We run an ensemble of computer-controlled instruments that plays concerts in small halls. We need a robotic monochord: one string that plays and tunes itself. We keep it running ourselves with a lathe, mill, saw, bench drill and welder.

1. Quantity: one a year. Wearing pieces must be available or makeable singly.
2. It plays every semitone from 78 to 880 Hz, and a note sounds steadily for as long as it is held.
3. In the lowest octave a new note starts within 0.1 s. The string falls silent on command.
4. It takes plain steel wire of 0.8 to 1.2 mm. Everything in the string's path stands a pull of 600 N.
5. It tunes on remote command. A new string with 40 mm of slack is up to pitch within two minutes, and pitch holds with the power off.
6. We can correct each note of the lowest octave by hand, with ordinary spanners.
7. It is heard in a small hall without a loudspeaker. The string's signal is also on 6.35 mm jack sockets.
8. Control is by MIDI, in and out, on five-pin DIN 41524 sockets.
9. Supply is 230 V through an IEC 60320 C14 inlet, at most 160 W. One latching button stops every drive.
10. It is at most 1850 mm high, 900 mm wide and 800 mm deep, to pass our doors and fit our van.
11. It weighs at most 70 kg. One person rolls it across a stage, and it doesn't rock on uneven boards.
12. The audience sees the string being played; control gear stays out of the front view.
13. It works indoors, is handled with bare hands and gets knocked in transport. We don't want to repaint it.
14. Bought parts and outside work cost at most 5,000 euros, without our own hours.

# The design

**One string for three and a half octaves**

From 78 to 880 Hz is a ratio of 11.3. Stopping the string for every semitone takes 42 stops, the last two only 7 mm apart on a 1400 mm string. No finger drive fits there. So twelve stops give the lowest octave, and higher notes are partials of a stopped string, driven at the partial's own frequency. The top note is the sixth partial of stop 11: 6 × 146.8 Hz = 881 Hz.

The finger drives set the length. A tubular solenoid strong enough for the job has a foot 42 mm wide, and the last two stops lie 0.0297 of the string's length apart. At 1200 mm that is 36 mm, and the feet fit only if some fingers stand far above their frets. At 1400 mm it is 41.6 mm, and setting the last finger 2 mm closer to its fret than its neighbour leaves 1.6 mm between feet. A level string of that length breaks the 900 mm width, so it stands upright.

At 78 Hz a 0.8 mm wire pulls about 188 N (mass per metre × (2 × length × frequency)²), and a 1.2 mm wire about 423 N. The frame is sized for 600 N.

| Choice | Taken | Rejected | Why it loses |
|---|---|---|---|
| Stopping | twelve fixed fingers | one finger on a carriage | 621 mm in 0.1 s is over 6 m/s |
| Sounding | wheel with ten picks | one rotating pick | 52,800 rpm at 880 Hz |
| Sounding | same | drive coil at the string | its field reaches the pickup that measures pitch |
| Tuning | geared AC motor with relays | servo drive | cost; the measured pitch already closes the loop |
| Worm | five starts, 4:1, with a brake | one start, 20:1 | 40 mm of slack takes 200 s |
| Base | three castors | four | four rock on uneven boards |

**Carrying 600 N past an open front**

A 50.8 mm square mast stands behind the string, leaving the front open. Two arms carry a 31.75 mm neck, and the base ties the mast to the resonator. The string pulls 255 mm in front of the mast's axis at its foot: 600 N × 0.255 m = 153 N m. At the 20 mm cable hole in the front wall this gives about 27 MPa. The upper arm, taking the whole pull at 214 mm, sees about 46 MPa at its weld. 304 yields at about 205 MPa; even tripled at the hole's edge, 27 MPa makes 81.

The string ends in a steel membrane, 0.46 mm thick and free over 394 mm. It turns the string's movement into sound without a loudspeaker. I estimate 360 MPa of stretching stress at the anchor under 600 N, with bending on top. Soft 304 would yield, so it is hard-rolled 301. The bending must still be worked out before release, and the anchor's rim rounded or widened if the sum passes 301's yield.

**Fingers that press and frets that move**

Each fret is a 5 mm rod bent round the neck as a U-bolt. Loosening two nuts lets it slide, which a slotted fingerboard wouldn't allow. The fingers clamp to a separate square rail, so they can follow.

The string stands 0.9 mm off the first fret and 4 mm off the last. The first finger works hardest, 64 mm from the nut: 600 × (0.88/64 + 0.88/1336) = 8.6 N, plus about 2 N of return spring. A finger travels 5.7 mm to seat the string and has 7.5 mm. A full pulse starts it; 13 W holds it, which helps to keep the supply within 160 W. The damper uses the same solenoid with a felt pad. One frame size for all fourteen pushers also serves the cost aim.

**Plucking in step with the pitch**

Ten picks need a tenth of the note's frequency: 468 to 5280 rpm, directly on the motor's shaft. Their tips reach 25 m/s at a radius of 45 mm, so they are cut from 95 Shore A polyurethane, which bends and lets go.

The motor hangs in a cradle from a cross axle, and its weight swings it clear of the string. A proportional solenoid pushes it in by 4 mm, which gives the picks just over 1.5 mm of bite. A gap sensor reads the depth and a nut limits it.

**Tuning, and holding with the power off**

| Axis | Needs | Has |
|---|---|---|
| Spindle | 600 N × 6.4 mm = 3.8 N m | 1.06 N m × 10 × 4, half lost = 21 N m |
| Tuner at rest | 3.8 / 40 = 0.1 N m | 0.5 N m power-off brake |
| Finger, string on fret | 11 N | 22 N held |
| Pick wheel | 1 N × 45 mm = 0.045 N m | 0.1 N m |
| Plucking depth | 7.4 N, estimated | 10 N |

The motor's 60 rpm becomes 9°/s, or 1 mm of string a second. I estimate about 55 MPa at the spindle's string hole, 165 with the same notch factor. Its 6001 bearings carry under 700 N each, against a static rating near 2.3 kN. The worm's thrust, 3.84 N m / 15 mm = 256 N, goes into one of the two 6900 bearings beside it. Dowels fix both gear meshes; one of each block's and plate's pair stands in a slot, so a spacing error can't bind.

**Materials for a single machine**

For one machine no tool or mould pays, so cut plate, stock tube and turned bar do nearly everything. Bare stainless avoids paint.

| Pieces | Material | Process | What it asks of the shape |
|---|---|---|---|
| Legs, bars, gusset, cheeks, brackets, tray, screen | 304, 1.52 to 9.53 mm | laser cut, some folded | bend radius of one thickness; threads and bearing seats follow by machine |
| Mast, neck, rail, arms, posts | 304 square tube, 3 mm wall | sawn, drilled | rivet nuts for threads; spacers under the bracket screws |
| Membrane | 301, 0.46 mm | laser cut | flat, clamped at its rim |
| Spindle, worm shaft, uprights, string nut | 304 | turned | cross holes drilled or reamed afterwards |
| Gear wheel, pinion | C45 | turned, hobbed | run-out for the hob |
| Bearing blocks, eye | 6061-T6 | milled | seats reached from one side |
| Pick hub | 6061-T6 | turned, slotted | straight slots |
| Picks | polyurethane, 1.5 mm | cut from sheet | flat outline with hook and heel |
| Pick hood | polycarbonate, 3 mm | cut from sheet, bent hot | bend radius of one thickness, rounded inner corners |

Motors, solenoids, worm set, bearings, castors and sensors are bought.

**Boards out of sight**

Five boards and the transformer stand edge-on in a 55 mm deep tray between neck and mast. Finger leads loop out in front of the solenoids, then run behind the rail. Exciter leads go down inside the mast, leave it behind the cradle and hang free for its 1.9° swing.

**Building and servicing**

1. Weld the frame; bolt on castors, horn plate, uprights and pickup.
2. Raise the resonator from below; its rear screw is reached through a port in the gusset.
3. Fit the depth drive, then the cradle on its axle.
4. Add damper, tray and boards, then the neck with its frets.
5. Fit the bench-built tuner and its screen, the rail and the fingers.
6. String it, tune it, and set frets and plucking depth.
7. Slide the pick hood on from the front and screw it to the uprights.

For new picks, two screws free the hood, and one set screw frees the wheel. It drops off its shaft in the 13 mm above the pickup stand.

**Check against the brief**

| Need | Verdict |
|---|---|
| 1. One a year, single spares | met: no special tooling |
| 2. 78 to 880 Hz, sustained | speed met: 5280 rpm needed, 5280 rated; strength of the upper partials to be tested |
| 3. New note in 0.1 s, damping | finger 23 ms, wheel speed about 50 ms by estimate; to be tested |
| 4. Wire of 0.8 to 1.2 mm, 600 N | groove takes 0.7 to 1.4 mm; frame worked out; membrane's bending still to be, then tested |
| 5. Tuning, holding | 40 s of running for 40 mm; brake has five times the need; time to be tested |
| 6. Correction by hand | met: two nuts a fret |
| 7. Loudness, signal | two jacks fitted; loudness to be tested |
| 8. MIDI | five-pin DIN 41524 sockets for in and out wired to the hub board; its circuit and program must be worked out and tested |
| 9. 160 W, stop | 230 V C14 inlet and 160 VA transformer fitted, draw to be measured; latching stop cuts the 24 V DC, which drops the tuner's relays too, to be tested |
| 10. Size | met: 1658 × 774 × 743 mm, with the rear castor turned to its worst angle |
| 11. Mass, rolling | about 61 kg estimated, to be weighed; three castors can't rock; one person's push to be tried |
| 12. Front view | partly missed: the plucking is in view and the boards are hidden. The tuner's resistor, capacitor and terminal strip would show beside the neck, so a vented sheet screen stands before them. But the finger solenoids and their leads stand in front of the string. The fingers press from the front, so I ask the ensemble: may they and their leads show, or must I work out fingers that pull from behind? |
| 13. No repainting | met for the frame: bare stainless; the motors are painted and must be ordered plated; knocks in transport to be tested |
| 14. 5,000 euros | not costed: prices must be gathered before release; served by sheet and tube, one solenoid frame and relay tuning |

Weak spots, all still open: the tuner has no slip clutch or limit switch. Each command stops after 1 s, about 55 N on 0.8 mm wire by estimate, but repeated commands can break the string or, as 21 N m / 6.4 mm is 3.3 kN, overload frame and membrane. A slip clutch must go between gear wheel and worm shaft, set by test to hold the thick wire's 423 N and slip before 600 N. Pick life is unproven: a set must be run to failure at 5280 rpm. Free castors would let it roll off on a raked stage, so a pedal locks the rear one's wheels and swivel. Until that is tried on the steepest rake, chocks go under the wheels too. The picks run at 25 m/s within reach of a hand, so a clear hood encloses their wheel and the string where it is plucked, and the shelf's apron closes it behind. Gaps up to 17 mm wide stay open round the cradle and let a finger in: hood or apron must close them further, and until then fingers keep away while it plays. The gears are bare, so hands stay off them as well. They must get a screwed-on cover, worked out together with the slip clutch, which takes room beside the gear wheel. The model below still lacks the clutch, this cover and the narrower gaps; they must be in it, and the ensemble's answer on the fingers carried out, before it is released.

design.py (build123d, millimetres) builds the pieces and their assembly, and ends with product, the parts list, where each made piece names the folder of its shop programs. Its other words: bodies: what moves as one, the first standing still; joins: how the copies of a body hold; joints: a tree, each at 0 in the pose drawn; stops: copies that meet at the end of a range; couples: gears, screws, belts and cables; followers: pushed along until they touch; springs: their two ends; cables: drawn only; order: each copy with the way it comes from, and how far; show: about six seconds of the product at work; carries: the load of its use; yearly: how many are made in a year; spec: the ratings, loads, sizes and flows of such a product; drives: what moves each axis; tools: tool points with their payload. Part 1 of 4:

FILE: design.py
import math
from collections import namedtuple

from build123d import *


# Stainless sheet and plate
T_HEAVY, T_PLATE, T_SHEET, T_THIN = 9.53, 6.35, 3.04, 1.52  # gauges for 10, 6, 3 and 1.5
T_MEMBRANE = 0.46  # gauge for 0.5
T_BOARD = 1.6

# Square tube
MAST_W, NECK_W, RAIL_W = 50.8, 31.75, 25.4  # inch tube for 50, 30 and 25
TUBE_WALL, TUBE_R = 3, 5

# ISO metric threads and their fasteners
PITCH = {3: 0.5, 4: 0.7, 5: 0.8, 6: 1, 8: 1.25, 12: 1.75}
CLEAR = {3: 3.4, 4: 4.5, 5: 5.5, 6: 6.6, 8: 9, 12: 13}
CAP_HEAD = {3: (5.5, 2.5), 4: (7, 3), 5: (8.5, 4), 6: (10, 5)}  # across, key
BUTTON_HEAD = {3: (5.7, 1.65, 2), 4: (7.6, 2.2, 2.5), 5: (9.5, 2.75, 3), 6: (10.5, 3.3, 4)}  # across, high, key
HEX_NUT = {3: (5.5, 2.4), 4: (7, 3.2), 5: (8, 4.7), 6: (10, 5.2), 8: (13, 6.8), 12: (18, 10.8)}  # across flats, high
LOCK_NUT_H = {3: 4, 4: 5, 5: 6.2, 6: 7, 8: 9.2, 12: 14.4}
FLANGE_NUT = (8, 1, 4)  # M3: flange across and thick, whole height
RIVET_NUT_D, RIVET_NUT_HEAD, RIVET_NUT_L, RIVET_NUT_THREAD, CLINCH_D = 7, 8, 9, 5.5, 8.7  # M5 in tube walls, M6 in sheet
PRESS = 0.02  # holes for pins and bearings are so much under size
SLOT_PLAY, SLOT_GIVE = 0.02, 2  # one dowel of a pair stands in a slot that points at the other, so much wider and longer than a hole
CHAMFER, EDGE_BREAK, RELIEF, RELIEF_D = 0.5, 0.3, 1.3, {4: 3, 5: 3.8}

# Castors
CASTOR_H, CASTOR_X, REAR_Y, TRAIL = 115, 305, 395, 35
CASTOR_PLATE, CASTOR_HOLES, CASTOR_BOLT = (135, 100, 5), (105, 80), 38
TYRE_D, TYRE_W, TYRE_X, CASTOR_AXLE_D = 80, 42, 23, 12
FORK_X, FORK_T = 45, 4
PEDAL_W, PEDAL_FROM, PEDAL_TO = 30, 24, 110  # locks the rear castor; it reaches out behind the wheels
FRONT_BOLTS = [(-CASTOR_BOLT, 0), (CASTOR_BOLT, 0)]  # drilled in the castor's plate beside the post; its own four holes stay empty
REAR_BOLTS = [(a * CASTOR_HOLES[0] / 2, b * CASTOR_HOLES[1] / 2) for a in (-1, 1) for b in (-1, 1)]

# Resonator
HUB_D, FLANGE_D, BOLT_R, HUB_HOLES, COLLAR_H, BEAD_ROOM = 400, 474, 218, 24, 12, 5
MEMBRANE_Z = CASTOR_H - T_PLATE
HUB_STEP = 360 / HUB_HOLES
HUB_BOLTED = (90, 210, 330)
ANCHOR_D, ANCHOR_T, ANCHOR_STEM, ANCHOR_BORE, BALL_END = 20, 3, 8, 1.5, (4, 3)
ANCHOR_LAND = 0.4  # a spigot that centres the anchor in the membrane
BALL_END_Z = MEMBRANE_Z - T_MEMBRANE - ANCHOR_T - BALL_END[1]

# Base
BAR_W, BAR_END, POST_H = 50, 372, 100
PAD_RIM = 5  # the rear bar's pad stands so far out round its castor's plate
FRONT_Y, HUB_BOLT_X = -BOLT_R * math.sin(math.radians(30)), BOLT_R * math.cos(math.radians(30))
BAR_Z = CASTOR_H + T_HEAVY
LEG_Z = BAR_Z + POST_H
LEG_W, LEG_TIP, LEG_ANGLE, LEG_END = 100, (345, -147), 33, 455
APEX_Y = LEG_TIP[1] + LEG_TIP[0] / math.tan(math.radians(LEG_ANGLE))
GUSSET_R, GUSSET_FRONT, GUSSET_REAR, GUSSET_PORT = 250, 64, 330, 214
GUSSET_EAR = 16  # radius of the seat under each upright
WELD_GAP = 0.1

# String, neck and frets
STRING_L, STRING_D, FRETS = 1400, 0.8, 12
NUT_Z = MEMBRANE_Z + STRING_L
FRET_Z = [MEMBRANE_Z + STRING_L * 2 ** (-k / 12) for k in range(1, FRETS + 1)]
NECK_FRONT, NECK_FOOT, NECK_TOP = 13, 545, 1540
NECK_Y, NECK_BACK = NECK_FRONT + NECK_W / 2, NECK_FRONT + NECK_W
FRET_D, FRET_BEND, FRET_LEG, FRET_THREAD = 5, 7.5, 45, 14
FRET_X = NECK_W / 2 + 1 + FRET_D / 2  # the bends stand clear of the neck's corners, so each fret lies flat on its face
FRET_PLATE = (52, 14)
NUT_D, NUT_L, NUT_SCREW_X, NUT_GROOVE = 12, 28, 7, 0.7  # a half round; its 90 degree groove seats wire from 0.7 to 1.4
# The string leans toward the neck: it stands 0.9 off the first fret and 4 off the last, and a stopped string clears the next fret by 0.43
STRING_Y = NECK_FRONT - NUT_D / 2 + NUT_GROOVE - STRING_D / math.sqrt(2)

# Mast and its two arms
MAST_Y, MAST_TOP = 255, 1505
MAST_FRONT, MAST_BACK = MAST_Y - MAST_W / 2, MAST_Y + MAST_W / 2
ARM_L = MAST_FRONT - NECK_BACK
TOP_ARM_Z, LOW_ARM_Z, FORK_H, FORK_L = 1480, 628, 50, 92

# Push solenoids: one frame size for fingers, damper and plucking depth
COIL_D, COIL_L, PLUNGER_D, PUSH_ROD_D = 31.8, 57.5, 12.7, 4
STROKE = 7.5  # 5.7 to bring the string to its fret, and 1.8 for the rubber's give, the frame's bow and the clamp's play
FOOT_W, FOOT_L, FOOT_T, FOOT_H, FOOT_AT, FOOT_HOLES, FOOT_HOLE_D = 42, 37.5, 1.6, 18.3, 28, (33.3, 29.4), 3.6
NOSE_L, TIP_D, TIP_L, TIP_STUD = 20, 10, 8, 6
SPRING_L, SPRING_WIRE, DEPTH_WIRE, SPRING_BIG, SPRING_SMALL, SPRING_TURNS = 15, 0.7, 1, 21, 14, 4
CAP_D, CAP_T, LEAD_AT = 22, 3, 13.6
NUT_STRIP = (FOOT_L, 9)  # takes the studs or screws of a foot, where no spanner has room

# Finger rail
RAIL_LEFT, RAIL_FOOT, RAIL_TOP = NECK_W / 2 + T_SHEET, 695, 1510
RAIL_X, RAIL_RIGHT = RAIL_LEFT + RAIL_W / 2, RAIL_LEFT + RAIL_W
FINGER_X, TIP_Y = RAIL_LEFT - FOOT_H, 1.5
FINGER_Y = TIP_Y - TIP_L - NOSE_L
FOOT_Y = FINGER_Y - FOOT_AT
RAIL_Y = FOOT_Y + (FOOT_HOLES[1] - 3 - RAIL_W) / 2  # each finger's rear studs lie against the rail, and the string's push keeps them there
RAIL_FRONT = RAIL_Y - RAIL_W / 2
FINGER_LEAD = (15, 15, 8, 15, 15, 7, 15, 12, 9, 9, 9, 7)  # each finger stands so far above its fret
FINGER_Z = [z + lead for z, lead in zip(FRET_Z, FINGER_LEAD)]
COUNTERPLATE, STUD_L = (42, 38), 55
LUG_X, LUG_R = 35, 16
Bracket = namedtuple("Bracket", "lug knob bolts")  # heights of the lug, the knob and the two bolts
UPPER, LOWER = Bracket(1332, 1332, (1304, 1338)), Bracket(724, 750, (735, 769))
KNOB_D, KNOB_STUD, SLEEVE_D, SLEEVE_L = 36, 50, 12, 16
CRUSH_D, CRUSH_L = 10, 30  # spacers that keep the bracket screws from crushing the neck
LEVER_D, LEVER_L, LEVER_BORE, LEVER_THREAD = 7.938, 50, 4.5, 6
GRIP_D, GRIP_L, GRIP_SEAT, GRIP_BORE, GRIP_NOSE, GRIP_CHAMFER = 16, 54, 15, 7.85, (12, 6), 1

# Damper
DAMPER_X, DAMPER_Z, DAMPER_ROD_L = NECK_W / 2 - FOOT_H, 692, 30
SHOE_W, SHOE_H, SHOE_LIP, SHOE_Y, SHOE_PIN, GUIDE_L = 32, 58, 10, NECK_FRONT - 0.5, 20, 15
FELT = (22, 52, 2)
DAMPER_Y = SHOE_Y + DAMPER_ROD_L + NOSE_L

# Tuner
SPINDLE_D, SPINDLE_Y, SPINDLE_Z, SPINDLE_L, STRING_HOLE_X = 12, 22, 1573, 112, -5
CHEEK_X = NECK_W / 2 + T_HEAVY
CHEEK_TOP, CHEEK_CHIN, CHEEK_FOOT, CHEEK_STEP, CHEEK_FRONT, CHEEK_BACK, EDGE_STOCK = 1610, 1514, 1462, 1533, -8, 80, 0.5
CHEEK_BOLTS = ((NECK_Y, 1525), (NECK_Y, TOP_ARM_Z), (65, TOP_ARM_Z), (105, TOP_ARM_Z))
BEARING_6001, BEARING_6900 = (12, 17.1, 28, 8), (10, 13.8, 22, 6)  # bore, inner ring, outside, width
SEAT_D, SEAT_LIP_D, CLIP_GROOVE = BEARING_6001[2] - PRESS, 24, (10, 1.25)  # seat N7 for a 6001 bearing, groove for DIN 6799 10
WORM_MODULE, WORM_STARTS, WORM_TEETH, WORM_PITCH_D, WORM_L = 1.5, 5, 20, 18, 24  # 600 N on the string is 256 N on the teeth, which are greased
WORM_X, WORM_Z = -38.5, SPINDLE_Z + (WORM_PITCH_D + WORM_MODULE * WORM_TEETH) / 2
WORM_WHEEL_W, WORM_WHEEL_HUB, WORM_HUB_D, THRUST_D, WORM_PIN_Y, PIN_D, SPINDLE_PIN_D = 12, (24, 8), 16, 13, 40, 3, 4
SPINDLE_X, END_PLAY = WORM_X - WORM_WHEEL_W / 2 - WORM_WHEEL_HUB[1], 0.1
SPINDLE_PIN_X = SPINDLE_X + WORM_WHEEL_HUB[1] / 2
SHIM = (18, 12, 1)  # DIN 988; one from 0.2 to 1.8 thick is chosen to suit the stock of cheeks and neck
CLIP_X = CHEEK_X + END_PLAY + SHIM[2]
BLOCK_Y, BLOCK_L, BLOCK_DROP, BLOCK_LIP_D, BLOCK_LEG = (4, 46), 12, 57, 19, 7  # a block stands before the worm and one behind it
BLOCK_W, BLOCK_SEAT_D = 2 * (-WORM_X - CHEEK_X), BEARING_6900[2] - PRESS
BLOCK_SCREWS, BLOCK_DOWELS, DOWEL_IN = (30, 41), (21, 50), 8  # so far under the worm, and so deep in the cheek
BLOCK_MID_Y = (BLOCK_Y[0] - BLOCK_L / 2, BLOCK_Y[1] + BLOCK_L / 2)
MODULE, PINION_TEETH, WHEEL_TEETH, SHIFT, BACKLASH = 1, 12, 120, 0.3, 0.06
GEAR_Y, GEAR_W, GEAR_HUB_D, GEAR_HUB_L, GEAR_BORE = 85, 8, 24, 12, 10.02
WORM_SHAFT_D, WORM_SHAFT_Y = 10, BLOCK_Y[0] - BEARING_6900[3] - 1
WORM_SHAFT_L, GEAR_PIN_Y = GEAR_Y + GEAR_W + GEAR_HUB_L - WORM_SHAFT_Y, GEAR_Y + GEAR_W + GEAR_HUB_L / 2
GEAR_CENTRES, GEAR_ANGLE = MODULE * (PINION_TEETH + WHEEL_TEETH) / 2, 35
TUNER_X, TUNER_Z = WORM_X - GEAR_CENTRES * math.sin(math.radians(GEAR_ANGLE)), WORM_Z - GEAR_CENTRES * math.cos(math.radians(GEAR_ANGLE))
PINION_W, PINION_NECK_D, PINION_NECK_L, PINION_HUB_D, PINION_L, PINION_BORE_L, CENTRE_D = 10, 9.8, 12, 17, 44.5, 17.5, 5
TUNER_D, TUNER_L, TUNER_SHAFT_D, TUNER_SHAFT_L, TUNER_BOLT_R, TUNER_PILOT_D, PILOT_H = 86, 95, 9.525, 22, 38, 30, 2
PILOT_BORE, BRAKE_D, BRAKE_L = TUNER_PILOT_D + 0.02, 56, 28  # the brake sits on the motor's rear end
PLATE_Y, PLATE_LEFT, PLATE_FOOT, PLATE_TOP = 125, -129, 1488, 1588
PLATE_BACK, PLATE_MID, PLATE_SCREW_X = PLATE_Y + T_HEAVY, PLATE_Y + T_HEAVY / 2, -NECK_W / 2 - T_HEAVY / 2
PLATE_SCREWS, PLATE_DOWELS, PLATE_DOWEL, STRAP_SCREWS = (1501.5, 1510, 1518.5), (1493.5, 1526.5), (4, 16), (1510, 1523)
STRAP_W, STRAP_BACK, STRAP_TOP, STRAP_FOOT, STRAP_END, STRAP_TAB, ACCESS_D = 34, 140, 1531, 1440, -32, 28, 7
RESISTOR_D, RESISTOR_L, RESISTOR_Y, RESISTOR_Z = 16, 78, 116, 1457
CAPACITOR_X, CAPACITOR_D, CAPACITOR_L = -110, 16, 18
STRIP_X, STRIP, STRIP_PITCH = -72, (48, 16, 12), 12
POLE_X = [STRIP_X + (k - 1.5) * STRIP_PITCH for k in range(4)]  # one phase, capacitor to resistor, the other phase, common
RED_LAMPS = ((-39, 1507), (-119, 1498))
SCREEN_X, SCREEN_Y, SCREEN_W, SCREEN_L, SCREEN_TOP, SCREEN_SCREW = -83, 100, 98, 24, 1490, (27, 14)  # fitted after the cheek screws, which pass behind it

# Exciter
HORN_Z = LEG_Z + T_PLATE
HORN_OUTLINE = ((41, 64), (79, 25), (103, 78), (86, 148))
HORN_BOLT = (76, 126)
STROBE_AT, SPOT_AT = (28, 100), (120, 165)
UPRIGHT_D, UPRIGHT_X, UPRIGHT_FOOT, UPRIGHT_TOP, UPRIGHT_THREAD, UPRIGHT_TURNED = 12.7, 72, 202, 492, 42, 46  # M12 at the foot
AXLE_D, AXLE_L, AXLE_Y, AXLE_Z = 8, 162, 77, 478
EYE_D, EYE_W, EYE_DROP, EYE_SCREW, BUSH_D = 22, 18, 32, 5.5, 12
YOKE, HANGER_D, HANGER_X, HANGER_L = (96, 34), 7.938, 40, 96
YOKE_Z = AXLE_Z - EYE_DROP - T_PLATE
CRADLE_Z = YOKE_Z - HANGER_L
CRADLE_R, CRADLE_FRONT, TAB_W, TAB_H, TAB_Y = 50, 38, 66, 30, 58
EXCITER_Y, EXCITER_D, EXCITER_L, EXCITER_BOLT_R, EXCITER_PILOT_D, EXCITER_SHAFT_D = 50, 70, 76, 25, 22, 6
CASE_SCREWS, CASE_SCREW_ANGLE, SPOT_FACE = (14, 70), 21, 0.2  # so far above the motor's flange, and right of its front
SHIELD_D, SHIELD_H, TACHO_D, TACHO_X, TACHO = 58, 6, 28, 22.5, (15, 14, 12)
PICKS, PICK_T, PICK_R, PICK_H, PICK_HOOK = 10, 1.5, 45, 8.3, 4  # hard polyurethane sheet, 95 Shore A
BLADE_H, BLADE_TIP, TAPER_R = 6.5, 1.5, 29  # the blade bends back and lets the string go at 0.4 to 1 N
WHEEL_D, WHEEL_T, WHEEL_RECESS_D, WHEEL_RECESS, WHEEL_BOSS_D, WHEEL_BOSS_L = 50, 11, 36, 8.5, 18, 9
SLOT_W, SLOT_DEPTH, COVER_SCREW_R, HEEL_HOLE_D = PICK_T + 0.2, 6, 21.5, 4.5  # the cover squeezes each blade's shank into its slot
WHEEL_Z = CRADLE_Z - T_SHEET - 1.5 - WHEEL_BOSS_L - WHEEL_T
SHELF_Z, SHELF_W, SHELF_NECK, SHELF_APRON, SHELF_Y, SHELF_TAB, SHELF_SCREW = 380, 136, 48, 72, 120, 32, (12, 22)  # the apron closes the pick hood behind
DEPTH_Z, DEPTH_Y = SHELF_Z - T_SHEET - FOOT_H, EXCITER_Y + TAB_Y + TIP_L + NOSE_L
DEPTH_STROKE, DEPTH_SET = 4, 3  # the picks meet the open string at 2.7 and bite 1.6 at the end; slots set the solenoid 3 either way
SWING = math.degrees(math.atan(DEPTH_STROKE / (AXLE_Z - DEPTH_Z)))
LIMIT_X, LIMIT_Z, LIMIT_L, LIMIT_SLOT = -27, DEPTH_Z + 2, 35, (9, 4.8)  # a bolt through the tab; its nut is the cradle's forward stop
LIMIT_Y = EXCITER_Y + TAB_Y - T_SHEET - DEPTH_STROKE - END_PLAY / 2  # the nut is set just clear of the tab at the stroke's end
GAP_X, GAP_Y, GAP_D, GAP_L, GAP_NUT = 25, EXCITER_Y + TAB_Y + 1, 12, 50, (17, 4)  # the sensor that reads the tab's place
PICKUP_D, PICKUP_L, PICKUP_Y, PICKUP_Z = 18, 85, 5, 290
HOOD_T, HOOD_Y, HOOD_Z, HOOD_SLOT, HOOD_GAP = 3, (-21, 117), (306, 352), 10, 92  # slot for the string, gap for motor and hangers
HOOD_X, HOOD_SCREW_Z = UPRIGHT_X + UPRIGHT_D / 2 + HOOD_T, sum(HOOD_Z) / 2
STAND_W, STAND_Y, STAND_L, STAND_SCREWS, STAND_TOP = 30, 66, 52, (24, 42), 303  # the plectrum wheel drops off its shaft above it, and its picks are changed on the bench

# Electronics tray, edge-on between neck and mast
TRAY_X, TRAY_Y, TRAY_Z, TRAY_H, TRAY_DEPTH, T_LID = -NECK_W / 2, 64, 722, 715, 55, 2
TRAY_W = MAST_FRONT - TRAY_Y
TRAY_SCREWS = [(x, v) for x in (-5, 15) for v in (25, 370, 690)]
PORT_X, PORT_D, GROMMET_D, GROMMET_BORE = 6, 20, 24, 16
TIE_SLOTS = [(u, v) for u in (130, 149) for v in (150, 260, 400, 540, 660)] + [(u, v) for u in (7, 14) for v in (390, 470)]
MAST_PORT, BOTTOM_PORT, TOP_PORT, EXIT_Z = 75, 138, 138, 440
PILLARS = [(u, v) for u in (10, TRAY_W - 10) for v in (12, 338, TRAY_H - 12)]
INLET_AT, EARTH_AT, LUG_T, WASHER_T, TOROID_AT, TOROID = (70, 28), (116, 28), 0.8, 0.5, (72, 113), (115, 53)
INLET_CUT, INLET_SCREW, DIN_D, DIN_SCREW, SOCKET_FLANGE = (47, 27.5), 29.5, 15.5, 11.1, 3  # IEC 60320 C14 and DIN 41524
DIN_AT, JACK_AT = ((32, 688), (58, 688)), ((86, 688), (110, 688))
STOP_Z, STOP_BOX, STOP_SCREW = 1000, (40, 84, 30), 34

# Boards: foot in the tray, height, and the place of each keyed header on it
Board = namedtuple("Board", "v h headers")
BOARD_U, BOARD_W, BOARD_INSET, STANDOFF_L, FINGER_PITCH = 17, 110, 4.5, 8, 13
SUPPLY = Board(176, 76, {"ac": (20, 7), "stop": (88, 6), "exciter": (103, 25), "finger": (103, 51), "tuner": (82, 69), "hub": (58, 69)})
EXCITER = Board(256, 84, {"bus": (103, 19), "motor": (103, 40), "depth": (103, 56), "strobe": (103, 69), "tacho": (84, 78), "gap": (7, 38)})
FINGER = Board(344, 176, {"bus": (103, 24), **{k: (8, 159.5 - FINGER_PITCH * k) for k in range(FRETS)}})
TUNER = Board(524, 76, {"bus": (103, 19), "ac": (103, 37), "motor": (103, 54), "lamps": (88, 70), "pickup": (22, 6), "raw": (58, 70), "square": (72, 70), "brake": (17, 70)})
HUB = Board(604, 62, {"bus": (103, 19), "damper": (103, 38), "spots": (88, 56), "in": (18, 56), "out": (41, 56)})
BOARDS = (SUPPLY, EXCITER, FINGER, TUNER, HUB)

X, Y, Z = Vector(1, 0, 0), Vector(0, 1, 0), Vector(0, 0, 1)
UP, DOWN = (Align.CENTER, Align.CENTER, Align.MIN), (Align.CENTER, Align.CENTER, Align.MAX)
SIDES = (-1, 1)


def on(at, out, x=None):
    """The place at a point whose z axis points along out."""
    return Plane(origin=at, x_dir=x, z_dir=out).location


def polar(r, angle):
    return r * math.cos(math.radians(angle)), r * math.sin(math.radians(angle))


def foot_holes():
    """The solenoid foot's four holes about its middle: across and along the solenoid."""
    return [(a * FOOT_HOLES[0] / 2, b * FOOT_HOLES[1] / 2) for a in SIDES for b in SIDES]


def board_holes(board):
    rows = (BOARD_INSET, board.h / 2, board.h - BOARD_INSET) if board.h > 150 else (BOARD_INSET, board.h - BOARD_INSET)
    return [(u if v != board.h / 2 or u > BOARD_INSET else BOARD_W / 2, v) for u in (BOARD_INSET, BOARD_W - BOARD_INSET) for v in rows]


# Drilled holes: kind is through, sunk (for a rivet nut's head), reamed or tapped (through), socket (reamed to depth, drilled 1 deeper) or blind (tapped to depth, drilled three pitches deeper)
Drilling = namedtuple("Drilling", "at along d depth kind", defaults=("through",))
HUB_TAPS = [Drilling((*polar(BOLT_R, k * HUB_STEP), T_PLATE), -Z, 6, T_PLATE, "tapped") for k in range(HUB_HOLES)]
GUSSET_TAPS = [Drilling((s * x, y, T_PLATE), -Z, d, T_PLATE, "tapped") for (x, y), d in ((HORN_BOLT, 6), (SPOT_AT, 4)) for s in SIDES]
HORN_TAPS = [Drilling((*p, T_PLATE), -Z, 4, T_PLATE, "tapped") for p in [(s * STROBE_AT[0], STROBE_AT[1]) for s in SIDES] + [(0, STAND_Y + y) for y in STAND_SCREWS]]
POST_HOLES = [Drilling((0, MAST_W / 2, POST_H / 2), -Y, 3, TUBE_WALL)]  # welding vent
MAST_NUTS = [
    *[Drilling((x, -MAST_W / 2, TRAY_Z + v - BAR_Z), Y, RIVET_NUT_D, TUBE_WALL, "sunk") for x, v in TRAY_SCREWS],
    *[Drilling((s * SHELF_SCREW[0], -MAST_W / 2, SHELF_Z + SHELF_SCREW[1] - BAR_Z), Y, RIVET_NUT_D, TUBE_WALL, "sunk") for s in SIDES],
    *[Drilling((0, MAST_W / 2, STOP_Z + s * STOP_SCREW - BAR_Z), -Y, RIVET_NUT_D, TUBE_WALL, "sunk") for s in SIDES],
]
MAST_HOLES = [
    *MAST_NUTS,
    Drilling((PORT_X, -MAST_W / 2, TRAY_Z + MAST_PORT - BAR_Z), Y, PORT_D, TUBE_WALL),
    Drilling((0, -MAST_W / 2, EXIT_Z - BAR_Z), Y, PORT_D, TUBE_WALL),
    Drilling((0, MAST_W / 2, STOP_Z - BAR_Z), -Y, 10, TUBE_WALL),
]
TOP_ARM_HOLES = [Drilling((-NECK_W / 2, 0, y - NECK_BACK), X, CLEAR[6], NECK_W) for y, z in CHEEK_BOLTS if y > NECK_BACK]
NECK_HOLES = [
    *[Drilling((-NECK_W / 2, 0, z - NECK_FOOT), X, CLEAR[6], NECK_W) for z in (*UPPER.bolts, *LOWER.bolts, *(z for y, z in CHEEK_BOLTS if y < NECK_BACK))],
    *[Drilling((-NECK_W / 2, 0, z - NECK_FOOT), X, CRUSH_D + 0.2, TUBE_WALL) for z in (*UPPER.bolts, *LOWER.bolts)],
    *[Drilling((s * NUT_SCREW_X, -NECK_W / 2, NUT_Z - NECK_FOOT), Y, CLEAR[4], TUBE_WALL) for s in SIDES],
    *[Drilling((s * NUT_SCREW_X, NECK_W / 2, NUT_Z - NECK_FOOT), -Y, CAP_HEAD[4][0] + 0.5, TUBE_WALL) for s in SIDES],  # the screws' heads pass here
    Drilling((-NECK_W / 2, 0, LOW_ARM_Z - NECK_FOOT), X, CLEAR[8], NECK_W),
    Drilling((DAMPER_X, -NECK_W / 2, DAMPER_Z - NECK_FOOT), Y, 10, NECK_W),
    Drilling((DAMPER_X, -NECK_W / 2, DAMPER_Z - SHOE_PIN - NECK_FOOT), Y, 5, TUBE_WALL),
]
RAIL_NUTS = [Drilling((LUG_X - RAIL_X, -RAIL_W / 2, b.lug - RAIL_FOOT), Y, RIVET_NUT_D, TUBE_WALL, "sunk") for b in (UPPER, LOWER)]
RAIL_HOLES = [Drilling((-RAIL_W / 2, 0, b.knob - RAIL_FOOT), X, CLEAR[6], RAIL_W) for b in (UPPER, LOWER)] + RAIL_NUTS
DAMPER_PLATE_HOLES = [Drilling((DAMPER_Y + FOOT_AT + b - NECK_Y, DAMPER_Z + a - LOW_ARM_Z, T_PLATE), -Z, CLEAR[3], T_PLATE) for a, b in foot_holes()]
STRIP_TAPS = [Drilling((s * FOOT_HOLES[1] / 2, 0, T_SHEET), -Z, 3, T_SHEET, "tapped") for s in SIDES]
NUT_TAPS = [Drilling((0, 0, NUT_L / 2 + s * NUT_SCREW_X), -Y, 4, NUT_D / 2, "tapped") for s in SIDES]
LEFT_CHEEK_HOLES = [
    *[Drilling((SPINDLE_Y - y, z - SPINDLE_Z, T_HEAVY), -Z, CLEAR[6], T_HEAVY) for y, z in CHEEK_BOLTS],
    *[Drilling((SPINDLE_Y - y, WORM_Z - drop - SPINDLE_Z, T_HEAVY), -Z, 5, T_HEAVY, "tapped") for y in BLOCK_MID_Y for drop in BLOCK_SCREWS],
    *[Drilling((SPINDLE_Y - y, WORM_Z - drop - SPINDLE_Z, T_HEAVY), -Z, 5 - PRESS, T_HEAVY, "reamed") for y in BLOCK_MID_Y for drop in BLOCK_DOWELS],
]
CHEEK_EDGE_HOLES = [
    *[Drilling((SPINDLE_Y - PLATE_Y, z - SPINDLE_Z, T_HEAVY / 2), X, 4, 12, "blind") for z in PLATE_SCREWS],
    *[Drilling((SPINDLE_Y - PLATE_Y, z - SPINDLE_Z, T_HEAVY / 2), X, PLATE_DOWEL[0] - PRESS, PLATE_DOWEL[1] / 2, "socket") for z in PLATE_DOWELS],
]
RIGHT_CHEEK_HOLES = [Drilling((y - SPINDLE_Y, z - SPINDLE_Z, T_HEAVY), -Z, 6, T_HEAVY, "tapped") for y, z in CHEEK_BOLTS]
BLOCK_BORES = [*[(drop, CLEAR[5], "through") for drop in BLOCK_SCREWS], (BLOCK_DOWELS[0], 5, "reamed"), (BLOCK_DOWELS[1], 5 + SLOT_PLAY, "slot")]
FRONT_BLOCK_HOLES = [Drilling((-BLOCK_W / 2, -drop, BLOCK_L / 2), X, d, BLOCK_LEG, kind) for drop, d, kind in BLOCK_BORES]
REAR_BLOCK_HOLES = [Drilling((BLOCK_W / 2, -drop, BLOCK_L / 2), -X, d, BLOCK_LEG if kind == "slot" else BLOCK_W, kind) for drop, d, kind in BLOCK_BORES]
SPINDLE_HOLES = [Drilling((0, SPINDLE_D / 2, SPINDLE_PIN_X - SPINDLE_X), -Y, SPINDLE_PIN_D - PRESS, SPINDLE_D, "reamed"), Drilling((0, SPINDLE_D / 2, STRING_HOLE_X - SPINDLE_X), -Y, 2, SPINDLE_D)]
WORM_SHAFT_HOLES = [Drilling((0, WORM_SHAFT_D / 2, y - WORM_SHAFT_Y), -Y, PIN_D - PRESS, WORM_SHAFT_D, "reamed") for y in (WORM_PIN_Y, GEAR_PIN_Y)]
GEAR_HOLES = [Drilling((0, GEAR_HUB_D / 2, GEAR_PIN_Y - GEAR_Y), -Y, PIN_D, GEAR_HUB_D, "reamed")]
PINION_TAPS = [Drilling((0, PINION_HUB_D / 2, PINION_L - 9), -Y, 4, 4.5, "tapped")]
MOTOR_PLATE_HOLES = [
    *[Drilling((*polar(TUNER_BOLT_R, a), T_HEAVY), -Z, CLEAR[5], T_HEAVY) for a in (0, 120, 240)],
    *[Drilling((PLATE_SCREW_X - TUNER_X, z - TUNER_Z, T_HEAVY), -Z, CLEAR[4], T_HEAVY) for z in PLATE_SCREWS],
    Drilling((PLATE_SCREW_X - TUNER_X, PLATE_DOWELS[0] - TUNER_Z, T_HEAVY), -Z, PLATE_DOWEL[0], T_HEAVY, "reamed"),
    Drilling((PLATE_SCREW_X - TUNER_X, PLATE_DOWELS[1] - TUNER_Z, T_HEAVY), -Z, PLATE_DOWEL[0] + SLOT_PLAY, T_HEAVY, "slot"),
    *[Drilling((x - TUNER_X, z - TUNER_Z, T_HEAVY), -Z, 4, T_HEAVY, "tapped") for x, z in RED_LAMPS],
]
PLATE_EDGE_TAPS = [
    *[Drilling((PLATE_LEFT - TUNER_X, z - TUNER_Z, T_HEAVY / 2), X, 4, 6, "blind") for z in STRAP_SCREWS],
    Drilling((CAPACITOR_X - TUNER_X, PLATE_FOOT - TUNER_Z, T_HEAVY / 2), Y, 4, 7, "blind"),
    *[Drilling((STRIP_X + s * STRIP_PITCH - TUNER_X, PLATE_FOOT - TUNER_Z, T_HEAVY / 2), Y, 3, 6, "blind") for s in SIDES],
]
UPRIGHT_L = UPRIGHT_TOP - UPRIGHT_FOOT
UPRIGHT_HOLES = [
    Drilling((UPRIGHT_D / 2, 0, AXLE_Z - UPRIGHT_FOOT), -X, AXLE_D, UPRIGHT_D, "reamed"),
    Drilling((UPRIGHT_D / 2, 0, HOOD_SCREW_Z - UPRIGHT_FOOT), -X, 4, UPRIGHT_D, "tapped"),
    Drilling((0, 0, UPRIGHT_L), -Z, 4, UPRIGHT_TOP - AXLE_Z - 2, "tapped"),
]
SHELF_TAPS = [Drilling((LIMIT_X, 0, LIMIT_Z - SHELF_Z), Y, 4, T_SHEET, "tapped")]
EYE_TAPS = [Drilling((s * EYE_SCREW, -EYE_DROP, EYE_W / 2), Y, 4, 11, "blind") for s in SIDES]
YOKE_HOLES = [Drilling((*p, T_PLATE), -Z, CLEAR[4], T_PLATE) for s in SIDES for p in ((s * HANGER_X, 0), (0, s * EYE_SCREW))]
HANGER_TAPS = [Drilling((0, 0, 0), Z, 4, 10, "blind"), Drilling((0, 0, HANGER_L), -Z, 4, 10, "blind")]
COVER_ANGLES = [(2 * k + 0.5) * 360 / PICKS for k in range(PICKS // 2)]
COVER_TAPS = [Drilling((*polar(COVER_SCREW_R, a), 0), Z, 3, 6, "blind") for a in COVER_ANGLES]
WHEEL_TAPS = [Drilling((WHEEL_BOSS_D / 2, 0, WHEEL_T + WHEEL_BOSS_L / 2), -X, 4, 7, "tapped")]


def drill(holes):
    """Cuts the listed holes from the part that is being built; a slot runs along y."""
    for hole in holes:
        if hole.kind == "slot":
            with BuildSketch(on(hole.at, hole.along, Y)) as slot:
                SlotCenterToCenter(SLOT_GIVE, hole.d)
            extrude(slot.sketch, hole.depth, dir=hole.along, mode=Mode.SUBTRACT)
            continue
        with Locations(on(hole.at, hole.along)):
            Cylinder(hole.d / 2, hole.depth, align=UP, mode=Mode.SUBTRACT)
            if hole.kind == "sunk":
                Cone(RIVET_NUT_HEAD / 2, 0, RIVET_NUT_HEAD / 2, align=UP, mode=Mode.SUBTRACT)
            if hole.kind in ("blind", "socket"):
                core, deep = ((hole.d - PITCH[hole.d]) / 2, hole.depth + 3 * PITCH[hole.d]) if hole.kind == "blind" else (round(hole.d) / 2 - 0.1, hole.depth + 1)
                Cylinder(core, deep, align=UP, mode=Mode.SUBTRACT)
                with Locations((0, 0, deep)):
                    Cone(core, 0, point(2 * core), align=UP, mode=Mode.SUBTRACT)


def break_edges(edges, size):
    """Cut edges of a piece that is too large for the tumbler are broken at the bench; with a size of 0 they stay as they are cut."""
    if size:
        chamfer(edges, size)


def point(d):
    """Length of a 118 degree drill point."""
    return d / 2 / math.tan(math.radians(59))


def turned(*outline):
    """Half section of a round piece about z, from (diameter, z) corners."""
    with BuildSketch(Plane.XZ) as half:
        Polygon(*[(d / 2, z) for d, z in outline], align=None)
    return half.sketch


def folded(plane, t, *line):
    """Section of sheet that is folded square at each corner of its middle line; the inside radius is one thickness."""
    line = [Vector(p) for p in line]
    left = [Z.cross((b - a).normalized()) * t / 2 for a, b in zip(line, line[1:])]
    out = [left[0], *(a + b for a, b in zip(left, left[1:])), left[-1]]
    with BuildSketch(plane) as section:
        Polygon(*[p - o for p, o in zip(line, out)], *[p + o for p, o in zip(line, out)][::-1], align=None)
        for p, a, b in zip(line[1:], left, left[1:]):
            inside = (a + b) * math.copysign(1, a.cross(b).Z)
            fillet(section.vertices().sort_by_distance(p + inside)[0], t)
            fillet(section.vertices().sort_by_distance(p - inside)[0], 2 * t)
    return section.sketch


def toothed(teeth, module, shift, backlash):
    """Outline of an involute wheel, 20 degrees, with a tooth on +x."""
    pitch_r, angle = module * teeth / 2, math.radians(20)
    base, root, tip = pitch_r * math.cos(angle), pitch_r + module * (shift - 1.25), pitch_r + module * (shift + 1)
    involute = lambda a: math.tan(a) - a
    thick = module * (math.pi / 2 + 2 * shift * math.tan(angle)) - backlash
    half = lambda r: math.degrees(thick / 2 / pitch_r + involute(angle) - involute(math.acos(min(base / r, 1))))
    low = max(base, root)
    radii = (low, (low + tip) / 2, tip)
    with BuildLine() as tooth:
        for s in SIDES:
            ThreePointArc(*[polar(r, s * half(r)) for r in radii])
            if low > root:
                Line(polar(root, s * half(low)), polar(low, s * half(low)))
        Line(polar(tip, -half(tip)), polar(tip, half(tip)))
        Line(polar(root, half(low)), polar(root, 360 / teeth - half(low)))
    return Face(Wire([Rot(0, 0, k * 360 / teeth) * edge for k in range(teeth) for edge in tooth.edges()]))


def square_tube(width, length, holes=(), edge=0):
    with BuildPart() as tube:
        with BuildSketch():
            RectangleRounded(width, width, TUBE_R)
            RectangleRounded(width - 2 * TUBE_WALL, width - 2 * TUBE_WALL, TUBE_R - TUBE_WALL, mode=Mode.SUBTRACT)
        extrude(amount=length)
        break_edges(tube.edges().filter_by(Plane.XY), edge)
        drill(holes)
    return tube.part


# ---- Base and mast, TIG-welded


def leg_edge(offset, y):
    """The point at y on a line along the right leg, so far outside its middle."""
    angle = math.radians(LEG_ANGLE)
    return (APEX_Y - y) * math.tan(angle) + offset / math.cos(angle), y


def make_leg(edge=EDGE_BREAK):
    across = Vector(polar(LEG_W / 2, LEG_ANGLE))
    crotch = APEX_Y - LEG_W / 2 / math.sin(math.radians(LEG_ANGLE))
    with BuildPart() as leg:
        with BuildSketch():
            Polygon(Vector(LEG_TIP) - across, Vector(LEG_TIP) + across, leg_edge(LEG_W / 2, LEG_END), (0, LEG_END), (0, crotch), align=None)
            with Locations((0, MAST_Y)):
                RectangleRounded(MAST_W + 2 * WELD_GAP, MAST_W + 2 * WELD_GAP, TUBE_R, mode=Mode.SUBTRACT)
        extrude(amount=T_HEAVY)
        break_edges(leg.edges().filter_by(Plane.XY), edge)
    return leg.part


def make_gusset(edge=EDGE_BREAK):
    (x0, y0), (x1, y1) = leg_edge(0, GUSSET_FRONT), leg_edge(0, GUSSET_REAR)
    with BuildPart() as gusset:
        with BuildSketch():
            Polygon((-x0, y0 - 1), (x0, y0 - 1), (x1, y1), (-x1, y1), align=None)
            with Locations((0, GUSSET_FRONT + GUSSET_R)):
                Circle(GUSSET_R, mode=Mode.INTERSECT)
            with Locations([(s * UPRIGHT_X, AXLE_Y) for s in SIDES]):
                Circle(GUSSET_EAR)
                Circle(CLEAR[12] / 2, mode=Mode.SUBTRACT)
            with Locations((0, MAST_Y)):
                RectangleRounded(MAST_W + 2 * WELD_GAP, MAST_W + 2 * WELD_GAP, TUBE_R, mode=Mode.SUBTRACT)
            with Locations((0, GUSSET_PORT)):
                Circle(PORT_D / 2, mode=Mode.SUBTRACT)  # way for the rear hub screw, then for the spots' leads
        extrude(amount=T_PLATE)
        break_edges([e for face in gusset.faces().filter_by(Plane.XY) for e in face.outer_wire().edges()], edge)
        drill(GUSSET_TAPS)
    return gusset.part


def hub_bar(end, side, bolt, castor_bolts, pad=None):
    """A bar from the hub's collar out over a castor."""
    with BuildPart() as bar:
        with BuildSketch():
            with Locations((0, side)):
                Rectangle(end, BAR_W, align=(Align.MIN, Align.CENTER))
            if pad:
                with Locations((pad, side)):
                    RectangleRounded(CASTOR_PLATE[0] + 2 * PAD_RIM, CASTOR_PLATE[1] + 2 * PAD_RIM, 8)
            Circle(HUB_D / 2 + BEAD_ROOM, mode=Mode.SUBTRACT)
            with Locations((bolt, side)):
                Circle(7 / 2, mode=Mode.SUBTRACT)
            with Locations(castor_bolts):
                Circle(CLEAR[8] / 2, mode=Mode.SUBTRACT)
        extrude(amount=T_HEAVY)
    return bar.part


def make_foot_bar():
    return hub_bar(BAR_END, FRONT_Y, HUB_BOLT_X, [(CASTOR_X + x, FRONT_Y + y) for x, y in FRONT_BOLTS])


def make_rear_bar():
    return hub_bar(REAR_Y, 0, BOLT_R, [(REAR_Y + x, y) for x, y in REAR_BOLTS], REAR_Y)


def make_post():
    return square_tube(MAST_W, POST_H, POST_HOLES)


def make_mast():
    return square_tube(MAST_W, MAST_TOP - BAR_Z, MAST_HOLES, EDGE_BREAK)


def make_mast_cap():
    with BuildPart() as cap:
        with BuildSketch():
            RectangleRounded(MAST_W - TUBE_WALL, MAST_W - TUBE_WALL, TUBE_R)
        extrude(amount=T_SHEET)
    return cap.part


def make_top_arm():
    return square_tube(NECK_W, ARM_L, TOP_ARM_HOLES)


def make_low_arm():
    return square_tube(NECK_W, ARM_L)


def fork_plate(riser):
    """One side of the fork that takes the neck's lower bolt; the right one rises to carry the damper."""
    with BuildPart() as plate:
        with BuildSketch() as outline:
            with Locations((-NECK_W / 2, 0)):
                Rectangle(FORK_L, FORK_H, align=(Align.MIN, Align.CENTER))
            if riser:
                with Locations((DAMPER_Y + FOOT_AT - NECK_Y, -FORK_H / 2)):
                    Rectangle(FOOT_L + 8, DAMPER_Z - LOW_ARM_Z + FORK_H, align=(Align.CENTER, Align.MIN))
            fillet(outline.vertices(), 3)
            Circle(CLEAR[8] / 2, mode=Mode.SUBTRACT)
        extrude(amount=T_PLATE)
        drill(DAMPER_PLATE_HOLES if riser else [])
    return plate.part


def make_fork_plate():
    return fork_plate(False)


def make_damper_plate():
    return fork_plate(True)


# ---- Resonator


def make_hub_flange(edge=EDGE_BREAK):
    with BuildPart() as flange:
        with BuildSketch():
            Circle(FLANGE_D / 2)
            Circle(HUB_D / 2 - T_SHEET, mode=Mode.SUBTRACT)
        extrude(amount=T_PLATE)
        break_edges(flange.edges().filter_by(GeomType.CIRCLE), edge)
        drill(HUB_TAPS)
    return flange.part


def make_hub_collar():
    with BuildPart() as collar:
        with BuildSketch():
            Circle(HUB_D / 2)
            Circle(HUB_D / 2 - T_SHEET, mode=Mode.SUBTRACT)
        extrude(amount=COLLAR_H)
        break_edges(collar.edges().group_by(Axis.Z)[-1], EDGE_BREAK)
    return collar.part


def hub_disc(bore, t, edge=0):
    with BuildPart() as disc:
        with BuildSketch():
            Circle(FLANGE_D / 2)
            Circle(bore / 2, mode=Mode.SUBTRACT)
            with PolarLocations(BOLT_R, HUB_HOLES):
                Circle(CLEAR[6] / 2, mode=Mode.SUBTRACT)
        extrude(amount=t)
        break_edges(disc.edges().filter_by(GeomType.CIRCLE).filter_by(lambda e: e.radius > CLEAR[6]), edge)
    return disc.part


def make_membrane():
    return hub_disc(5.1, T_MEMBRANE)


def make_clamp_ring(edge=EDGE_BREAK):
    return hub_disc(HUB_D - 2 * T_SHEET, T_SHEET, edge)


def make_anchor():
    land, start = ANCHOR_LAND, ANCHOR_LAND + RELIEF
    with BuildPart() as anchor:
        revolve(turned((ANCHOR_BORE, -ANCHOR_T), (ANCHOR_D, -ANCHOR_T), (ANCHOR_D, -CHAMFER), (ANCHOR_D - 2 * CHAMFER, 0), (5, 0), (5, land), (RELIEF_D[5], land), (RELIEF_D[5], start),
                       (5, start), (5, ANCHOR_STEM - CHAMFER), (5 - 2 * CHAMFER, ANCHOR_STEM), (ANCHOR_BORE, ANCHOR_STEM)), Axis.Z)
    return anchor.part


# ---- Neck, frets and damper


def make_neck():
    return square_tube(NECK_W, NECK_TOP - NECK_FOOT, NECK_HOLES, EDGE_BREAK)


def make_fret():  # a square U-bolt round the neck, M5 at both ends; once all are clamped, their crowns are stoned level
    with BuildPart() as fret:
        with BuildLine() as path:
            FilletPolyline((-FRET_X, FRET_LEG), (-FRET_X, 0), (FRET_X, 0), (FRET_X, FRET_LEG), radius=FRET_BEND)
        with BuildSketch(Plane(origin=(-FRET_X, FRET_LEG, 0), z_dir=-Y)):
            Circle(FRET_D / 2)
        sweep(path=path.line)
    return fret.part


def make_fret_plate():
    with BuildPart() as plate:
        with BuildSketch():
            RectangleRounded(*FRET_PLATE, 3)
            with Locations([(s * FRET_X, 0) for s in SIDES]):
                Circle(CLEAR[5] / 2, mode=Mode.SUBTRACT)
        extrude(amount=T_SHEET)
    return plate.part


def make_string_nut():
    with BuildPart() as nut:
        Cylinder(NUT_D / 2, NUT_L, align=UP)
        chamfer(nut.edges().filter_by(GeomType.CIRCLE), CHAMFER)
        revolve(turned((NUT_D - 2 * NUT_GROOVE, NUT_L / 2), (NUT_D + 2 * NUT_GROOVE, NUT_L / 2 - 2 * NUT_GROOVE), (NUT_D + 2 * NUT_GROOVE, NUT_L / 2 + 2 * NUT_GROOVE)), Axis.Z, mode=Mode.SUBTRACT)
        split(bisect_by=Plane.XZ)
        drill(NUT_TAPS)
    return nut.part


def make_damper_shoe():
    edge = (SHOE_W - T_THIN) / 2
    with BuildPart() as shoe:
        extrude(folded(Plane.XZ, T_THIN, (-edge, SHOE_LIP), (-edge, T_THIN / 2), (edge, T_THIN / 2), (edge, SHOE_LIP)), SHOE_H / 2, both=True)
        with Locations((0, 0), (0, -SHOE_PIN)):
            Hole(4 / 2)  # for two M4 clinch studs
    return shoe.part


def make_nut_strip():
    with BuildPart() as strip:
        with BuildSketch():
            RectangleRounded(*NUT_STRIP, 2)
        extrude(amount=T_SHEET)
        drill(STRIP_TAPS)
    return strip.part


def make_damper_felt():
    with BuildPart() as felt:
        with BuildSketch():
            RectangleRounded(*FELT[:2], 2)
        extrude(amount=FELT[2])
    return felt.part


# ---- Finger rail


def make_rail():
    return square_tube(RAIL_W, RAIL_TOP - RAIL_FOOT, RAIL_HOLES, EDGE_BREAK)


def rail_bracket(b):
    """A web on the neck's right side that reaches forward and wraps round the rail as a lug; z = 0 at the lug."""
    web, lug = RAIL_LEFT - T_SHEET / 2, RAIL_FRONT - T_SHEET / 2
    top, foot = max(b.bolts[1] + 10 - b.lug, LUG_R), min(b.bolts[0] - 10 - b.lug, -LUG_R)
    with BuildPart() as bracket:
        extrude(folded(Plane.XY, T_SHEET, (web, NECK_BACK), (web, lug), (LUG_X + LUG_R, lug)), max(top, -foot), both=True)
        with BuildSketch(Plane.YZ):
            Polygon((lug - T_SHEET, -LUG_R), (RAIL_Y + RAIL_W, -LUG_R), (NECK_FRONT, foot), (NECK_BACK, foot), (NECK_BACK, top),
                    *([(RAIL_Y - 9, top), (RAIL_Y - 9, LUG_R)] if top > LUG_R else []), (lug - T_SHEET, LUG_R), align=None)
            with Locations([(NECK_Y, z - b.lug) for z in b.bolts]):
                Circle(CLEAR[6] / 2, mode=Mode.SUBTRACT)
        extrude(amount=LUG_X + LUG_R, mode=Mode.INTERSECT)
        fillet(bracket.edges().filter_by(Axis.Y).group_by(Axis.X)[-1], LUG_R - 0.5)
        drill(bracket_holes(b))
    return bracket.part


def bracket_holes(b):
    return [Drilling((RAIL_LEFT - T_SHEET, RAIL_Y, b.knob - b.lug), X, CLINCH_D, T_SHEET), Drilling((LUG_X, RAIL_FRONT - T_SHEET, 0), Y, CLEAR[5], T_SHEET)]


def make_upper_bracket():
    return rail_bracket(UPPER)


def make_lower_bracket():
    return rail_bracket(LOWER)


def make_counterplate():
    with BuildPart() as plate:
        with BuildSketch():
            RectangleRounded(*COUNTERPLATE, 2)
            with Locations(foot_holes()):
                Circle(CLEAR[3] / 2, mode=Mode.SUBTRACT)
        extrude(amount=T_SHEET)
    return plate.part


def make_spring_cap():
    with BuildPart() as cap:
        revolve(turned((0, -CAP_T), (CAP_D, -CAP_T), (CAP_D, -CHAMFER), (CAP_D - 2 * CHAMFER, 0), (RELIEF_D[4], 0), (RELIEF_D[4], RELIEF), (4, RELIEF),
                       (4, TIP_STUD - CHAMFER), (4 - 2 * CHAMFER, TIP_STUD), (0, TIP_STUD)), Axis.Z)
    return cap.part


def bush(outside, bore, length):
    with BuildPart() as sleeve:
        Cylinder(outside / 2, length, align=UP)
        chamfer(sleeve.edges().filter_by(GeomType.CIRCLE), EDGE_BREAK)
        Hole(bore / 2)
    return sleeve.part


def make_knob_sleeve():
    return bush(SLEEVE_D, CLEAR[6], SLEEVE_L)


def make_lever_stem():  # a long hand nut for the last finger's clamp
    with BuildPart() as stem:
        cone = point(LEVER_BORE - 3)
        revolve(turned((3, 0), (LEVER_D, 0), (LEVER_D, LEVER_L - CHAMFER), (LEVER_D - 2 * CHAMFER, LEVER_L), (LEVER_BORE, LEVER_L),
                       (LEVER_BORE, LEVER_THREAD + cone), (3, LEVER_THREAD)), Axis.Z)
    return stem.part


def make_lever_grip():
    with BuildPart() as grip:
        revolve(turned((GRIP_BORE, 0), (GRIP_NOSE[0], 0), (GRIP_D, GRIP_NOSE[1]), (GRIP_D, GRIP_L - GRIP_CHAMFER), (GRIP_D - 2 * GRIP_CHAMFER, GRIP_L), (0, GRIP_L),
                       (0, GRIP_SEAT + point(GRIP_BORE)), (GRIP_BORE, GRIP_SEAT)), Axis.Z)
    return grip.part


# ---- Tuner


def cheek(side, holes):
    """The origin lies on the spindle's axis, the outer face on top; side is 1 for the right cheek."""
    corners = ((CHEEK_FRONT, CHEEK_CHIN), (NECK_FRONT + 3, CHEEK_CHIN - 12), (NECK_FRONT + 3, CHEEK_FOOT), (PLATE_Y + EDGE_STOCK, CHEEK_FOOT), (PLATE_Y + EDGE_STOCK, CHEEK_STEP),
               (CHEEK_BACK, CHEEK_STEP), (CHEEK_BACK, CHEEK_TOP), (CHEEK_FRONT, CHEEK_TOP))
    with BuildPart() as plate:
        with BuildSketch() as outline:
            Polygon(*[(side * (y - SPINDLE_Y), z - SPINDLE_Z) for y, z in corners][::side], align=None)
            fillet(outline.vertices(), 4)
        extrude(amount=T_HEAVY)
        with Locations((0, 0, T_HEAVY)):
            CounterBoreHole(SEAT_LIP_D / 2, SEAT_D / 2, BEARING_6001[3])
            Cone(SEAT_D / 2, SEAT_D / 2 + CHAMFER, CHAMFER, align=DOWN, mode=Mode.SUBTRACT)
        drill(holes)
    return plate.part


def make_left_cheek():
    """Its rear edge is milled and dowelled for the motor plate, which fixes the gears' centre distance."""
    with BuildPart() as plate:
        add(cheek(-1, LEFT_CHEEK_HOLES))
        split(bisect_by=Plane.YZ.offset(SPINDLE_Y - PLATE_Y))
        drill(CHEEK_EDGE_HOLES)
    return plate.part


def make_right_cheek():
    return cheek(1, RIGHT_CHEEK_HOLES)


def shaft(d, length, holes, groove=None):
    with BuildPart() as rod:
        Cylinder(d / 2, length, align=UP)
        chamfer(rod.edges().filter_by(GeomType.CIRCLE), CHAMFER)
        if groove:
            revolve(turned((CLIP_GROOVE[0], groove), (d, groove), (d, groove + CLIP_GROOVE[1]), (CLIP_GROOVE[0], groove + CLIP_GROOVE[1])), Axis.Z, mode=Mode.SUBTRACT)
        drill(holes)
    return rod.part


def make_spindle():
    return shaft(SPINDLE_D, SPINDLE_L, SPINDLE_HOLES, CLIP_X - SPINDLE_X)


def make_worm_shaft():
    return shaft(WORM_SHAFT_D, WORM_SHAFT_L, WORM_SHAFT_HOLES)


def bearing_block(holes, leg=None):
    """Its seat, N7 for a 6900 bearing, faces the worm, so the lip takes the thrust. Under the seat it may narrow to a leg."""
    half = BLOCK_W / 2
    with BuildPart() as block:
        with BuildSketch() as outline:
            Polygon((half, half), (-half, half), (-half, -BLOCK_DROP), *([(leg - half, -BLOCK_DROP), (leg - half, -half), (half, -half)] if leg else [(half, -BLOCK_DROP)]), align=None)
            corners = outline.vertices().sort_by_distance(((leg or 0) - half, -half))
            fillet(corners[1:] if leg else corners, 2)
            if leg:
                fillet(outline.vertices().sort_by_distance((leg - half, -half))[0], 4)
        extrude(amount=BLOCK_L)
        with Locations((0, 0, BLOCK_L)):
            CounterBoreHole(BLOCK_LIP_D / 2, BLOCK_SEAT_D / 2, BEARING_6900[3])
            Cone(BLOCK_SEAT_D / 2, BLOCK_SEAT_D / 2 + CHAMFER, CHAMFER, align=DOWN, mode=Mode.SUBTRACT)
        drill(holes)
    return block.part


def make_front_block():
    return bearing_block(FRONT_BLOCK_HOLES, BLOCK_LEG)


def make_rear_block():
    return bearing_block(REAR_BLOCK_HOLES)

def make_gear_wheel():
    with BuildPart() as wheel:
        extrude(toothed(WHEEL_TEETH, MODULE, -SHIFT, BACKLASH), GEAR_W, dir=Z)
        revolve(turned((0, GEAR_W), (GEAR_HUB_D, GEAR_W), (GEAR_HUB_D, GEAR_W + GEAR_HUB_L - CHAMFER), (GEAR_HUB_D - 2 * CHAMFER, GEAR_W + GEAR_HUB_L), (0, GEAR_W + GEAR_HUB_L)), Axis.Z)
        Hole(GEAR_BORE / 2)
        drill(GEAR_HOLES)
    return wheel.part


def make_pinion():
    hub, floor = PINION_W + PINION_NECK_L, PINION_L - PINION_BORE_L
    with BuildPart() as pinion:
        extrude(toothed(PINION_TEETH, MODULE, SHIFT, BACKLASH), PINION_W, dir=Z)
        revolve(turned((0, PINION_W), (PINION_NECK_D, PINION_W), (PINION_NECK_D, hub), (PINION_HUB_D, hub), (PINION_HUB_D, PINION_L - CHAMFER),
                       (PINION_HUB_D - 2 * CHAMFER, PINION_L), (TUNER_SHAFT_D, PINION_L), (TUNER_SHAFT_D, floor), (0, floor - point(TUNER_SHAFT_D))), Axis.Z)
        Cone(CENTRE_D / 2, 0, CENTRE_D / 2, align=UP, mode=Mode.SUBTRACT)
        drill(PINION_TAPS)
    return pinion.part


def make_motor_plate():
    with BuildPart() as plate:
        with BuildSketch():
            with Locations((PLATE_LEFT - TUNER_X, PLATE_FOOT - TUNER_Z)):
                RectangleRounded(-NECK_W / 2 - PLATE_LEFT, PLATE_TOP - PLATE_FOOT, 2, align=(Align.MIN, Align.MIN))
            Circle(PILOT_BORE / 2, mode=Mode.SUBTRACT)
        extrude(amount=T_HEAVY)
        Cone(PILOT_BORE / 2 + CHAMFER, PILOT_BORE / 2, CHAMFER, align=UP, mode=Mode.SUBTRACT)
        drill(MOTOR_PLATE_HOLES + PLATE_EDGE_TAPS)
    return plate.part


def make_strap():
    """The origin lies under the motor plate's left edge. A screwdriver reaches each pole of the terminal strip through its floor."""
    half, end = T_SHEET / 2, STRAP_END - PLATE_LEFT - T_SHEET / 2
    resistor, plate = (RESISTOR_Z - STRAP_FOOT, STRAP_BACK - RESISTOR_Y), STRAP_BACK - PLATE_MID
    with BuildPart() as strap:
        extrude(folded(Plane.XY, T_SHEET, (-half, STRAP_TOP - STRAP_FOOT), (-half, half), (end, half), (end, STRAP_TAB)), STRAP_W)
        with BuildSketch(Plane.YZ):
            with Locations(resistor, *[(z - STRAP_FOOT, plate) for z in STRAP_SCREWS]):
                Circle(CLEAR[4] / 2)
        extrude(amount=-T_SHEET, mode=Mode.SUBTRACT)
        drill([Drilling((STRAP_END - PLATE_LEFT, *resistor), -X, CLEAR[4], T_SHEET), *[Drilling((x - PLATE_LEFT, 0, plate), Y, ACCESS_D, T_SHEET) for x in POLE_X],
               *[Drilling((SCREEN_X + s * SCREEN_SCREW[0] - PLATE_LEFT, 0, STRAP_BACK - SCREEN_Y - SCREEN_SCREW[1]), Y, 4, T_SHEET, "tapped") for s in SIDES]])
    return strap.part


def make_tuner_screen():
    """It hides resistor, capacitor and terminal strip from the front; its foot lies under the strap."""
    half, height = T_THIN / 2, SCREEN_TOP - STRAP_FOOT + T_THIN
    with BuildPart() as screen:
        extrude(folded(Plane.YZ, T_THIN, (SCREEN_L, half), (half, half), (half, height)), SCREEN_W / 2, both=True)
        fillet(screen.edges().filter_by(Axis.Y).group_by(Axis.Z)[-1], 3)
        with BuildSketch(Plane.XZ.offset(-T_THIN)):
            with Locations((0, height / 2)):
                with GridLocations(12, 1, 7, 1):
                    SlotOverall(30, 3, rotation=90)  # vents
        extrude(amount=T_THIN, mode=Mode.SUBTRACT)
        with Locations([(s * SCREEN_SCREW[0], SCREEN_SCREW[1], T_THIN) for s in SIDES]):
            Hole(CLEAR[4] / 2, T_THIN)
    return screen.part


# ---- Exciter


def make_horn_plate():
    with BuildPart() as plate:
        with BuildSketch() as outline:
            Polygon(*HORN_OUTLINE, *[(-x, y) for x, y in HORN_OUTLINE[::-1]], align=None)
            fillet(outline.vertices().group_by(Axis.Y)[2], 40)
            fillet(outline.vertices().group_by(Axis.Y)[0], 2)
            with Locations([(s * UPRIGHT_X, AXLE_Y) for s in SIDES]):
                Circle(CLEAR[12] / 2, mode=Mode.SUBTRACT)
            with Locations([(s * HORN_BOLT[0], HORN_BOLT[1]) for s in SIDES]):
                Circle(CLEAR[6] / 2, mode=Mode.SUBTRACT)
        extrude(amount=T_PLATE)
        drill(HORN_TAPS)
    return plate.part


def make_upright():
    with BuildPart() as upright:
        revolve(turned((0, 0), (10, 0), (12, 1), (12, UPRIGHT_TURNED), (UPRIGHT_D, UPRIGHT_TURNED + 1), (UPRIGHT_D, UPRIGHT_L - CHAMFER), (UPRIGHT_D - 2 * CHAMFER, UPRIGHT_L), (0, UPRIGHT_L)), Axis.Z)
        drill(UPRIGHT_HOLES)
    return upright.part


def make_hanger():
    return shaft(HANGER_D, HANGER_L, HANGER_TAPS)


def make_eye():
    with BuildPart() as eye:
        with BuildSketch():
            Circle(EYE_D / 2)
            Rectangle(EYE_D, EYE_DROP, align=(Align.CENTER, Align.MAX))
        extrude(amount=EYE_W)
        with Locations((0, 0, EYE_W)):
            CounterSinkHole(BUSH_D / 2, BUSH_D / 2 + CHAMFER, counter_sink_angle=90)
        drill(EYE_TAPS)
    return eye.part


def make_yoke():
    with BuildPart() as yoke:
        with BuildSketch():
            SlotOverall(*YOKE)
        extrude(amount=T_PLATE)
        drill(YOKE_HOLES)
    return yoke.part
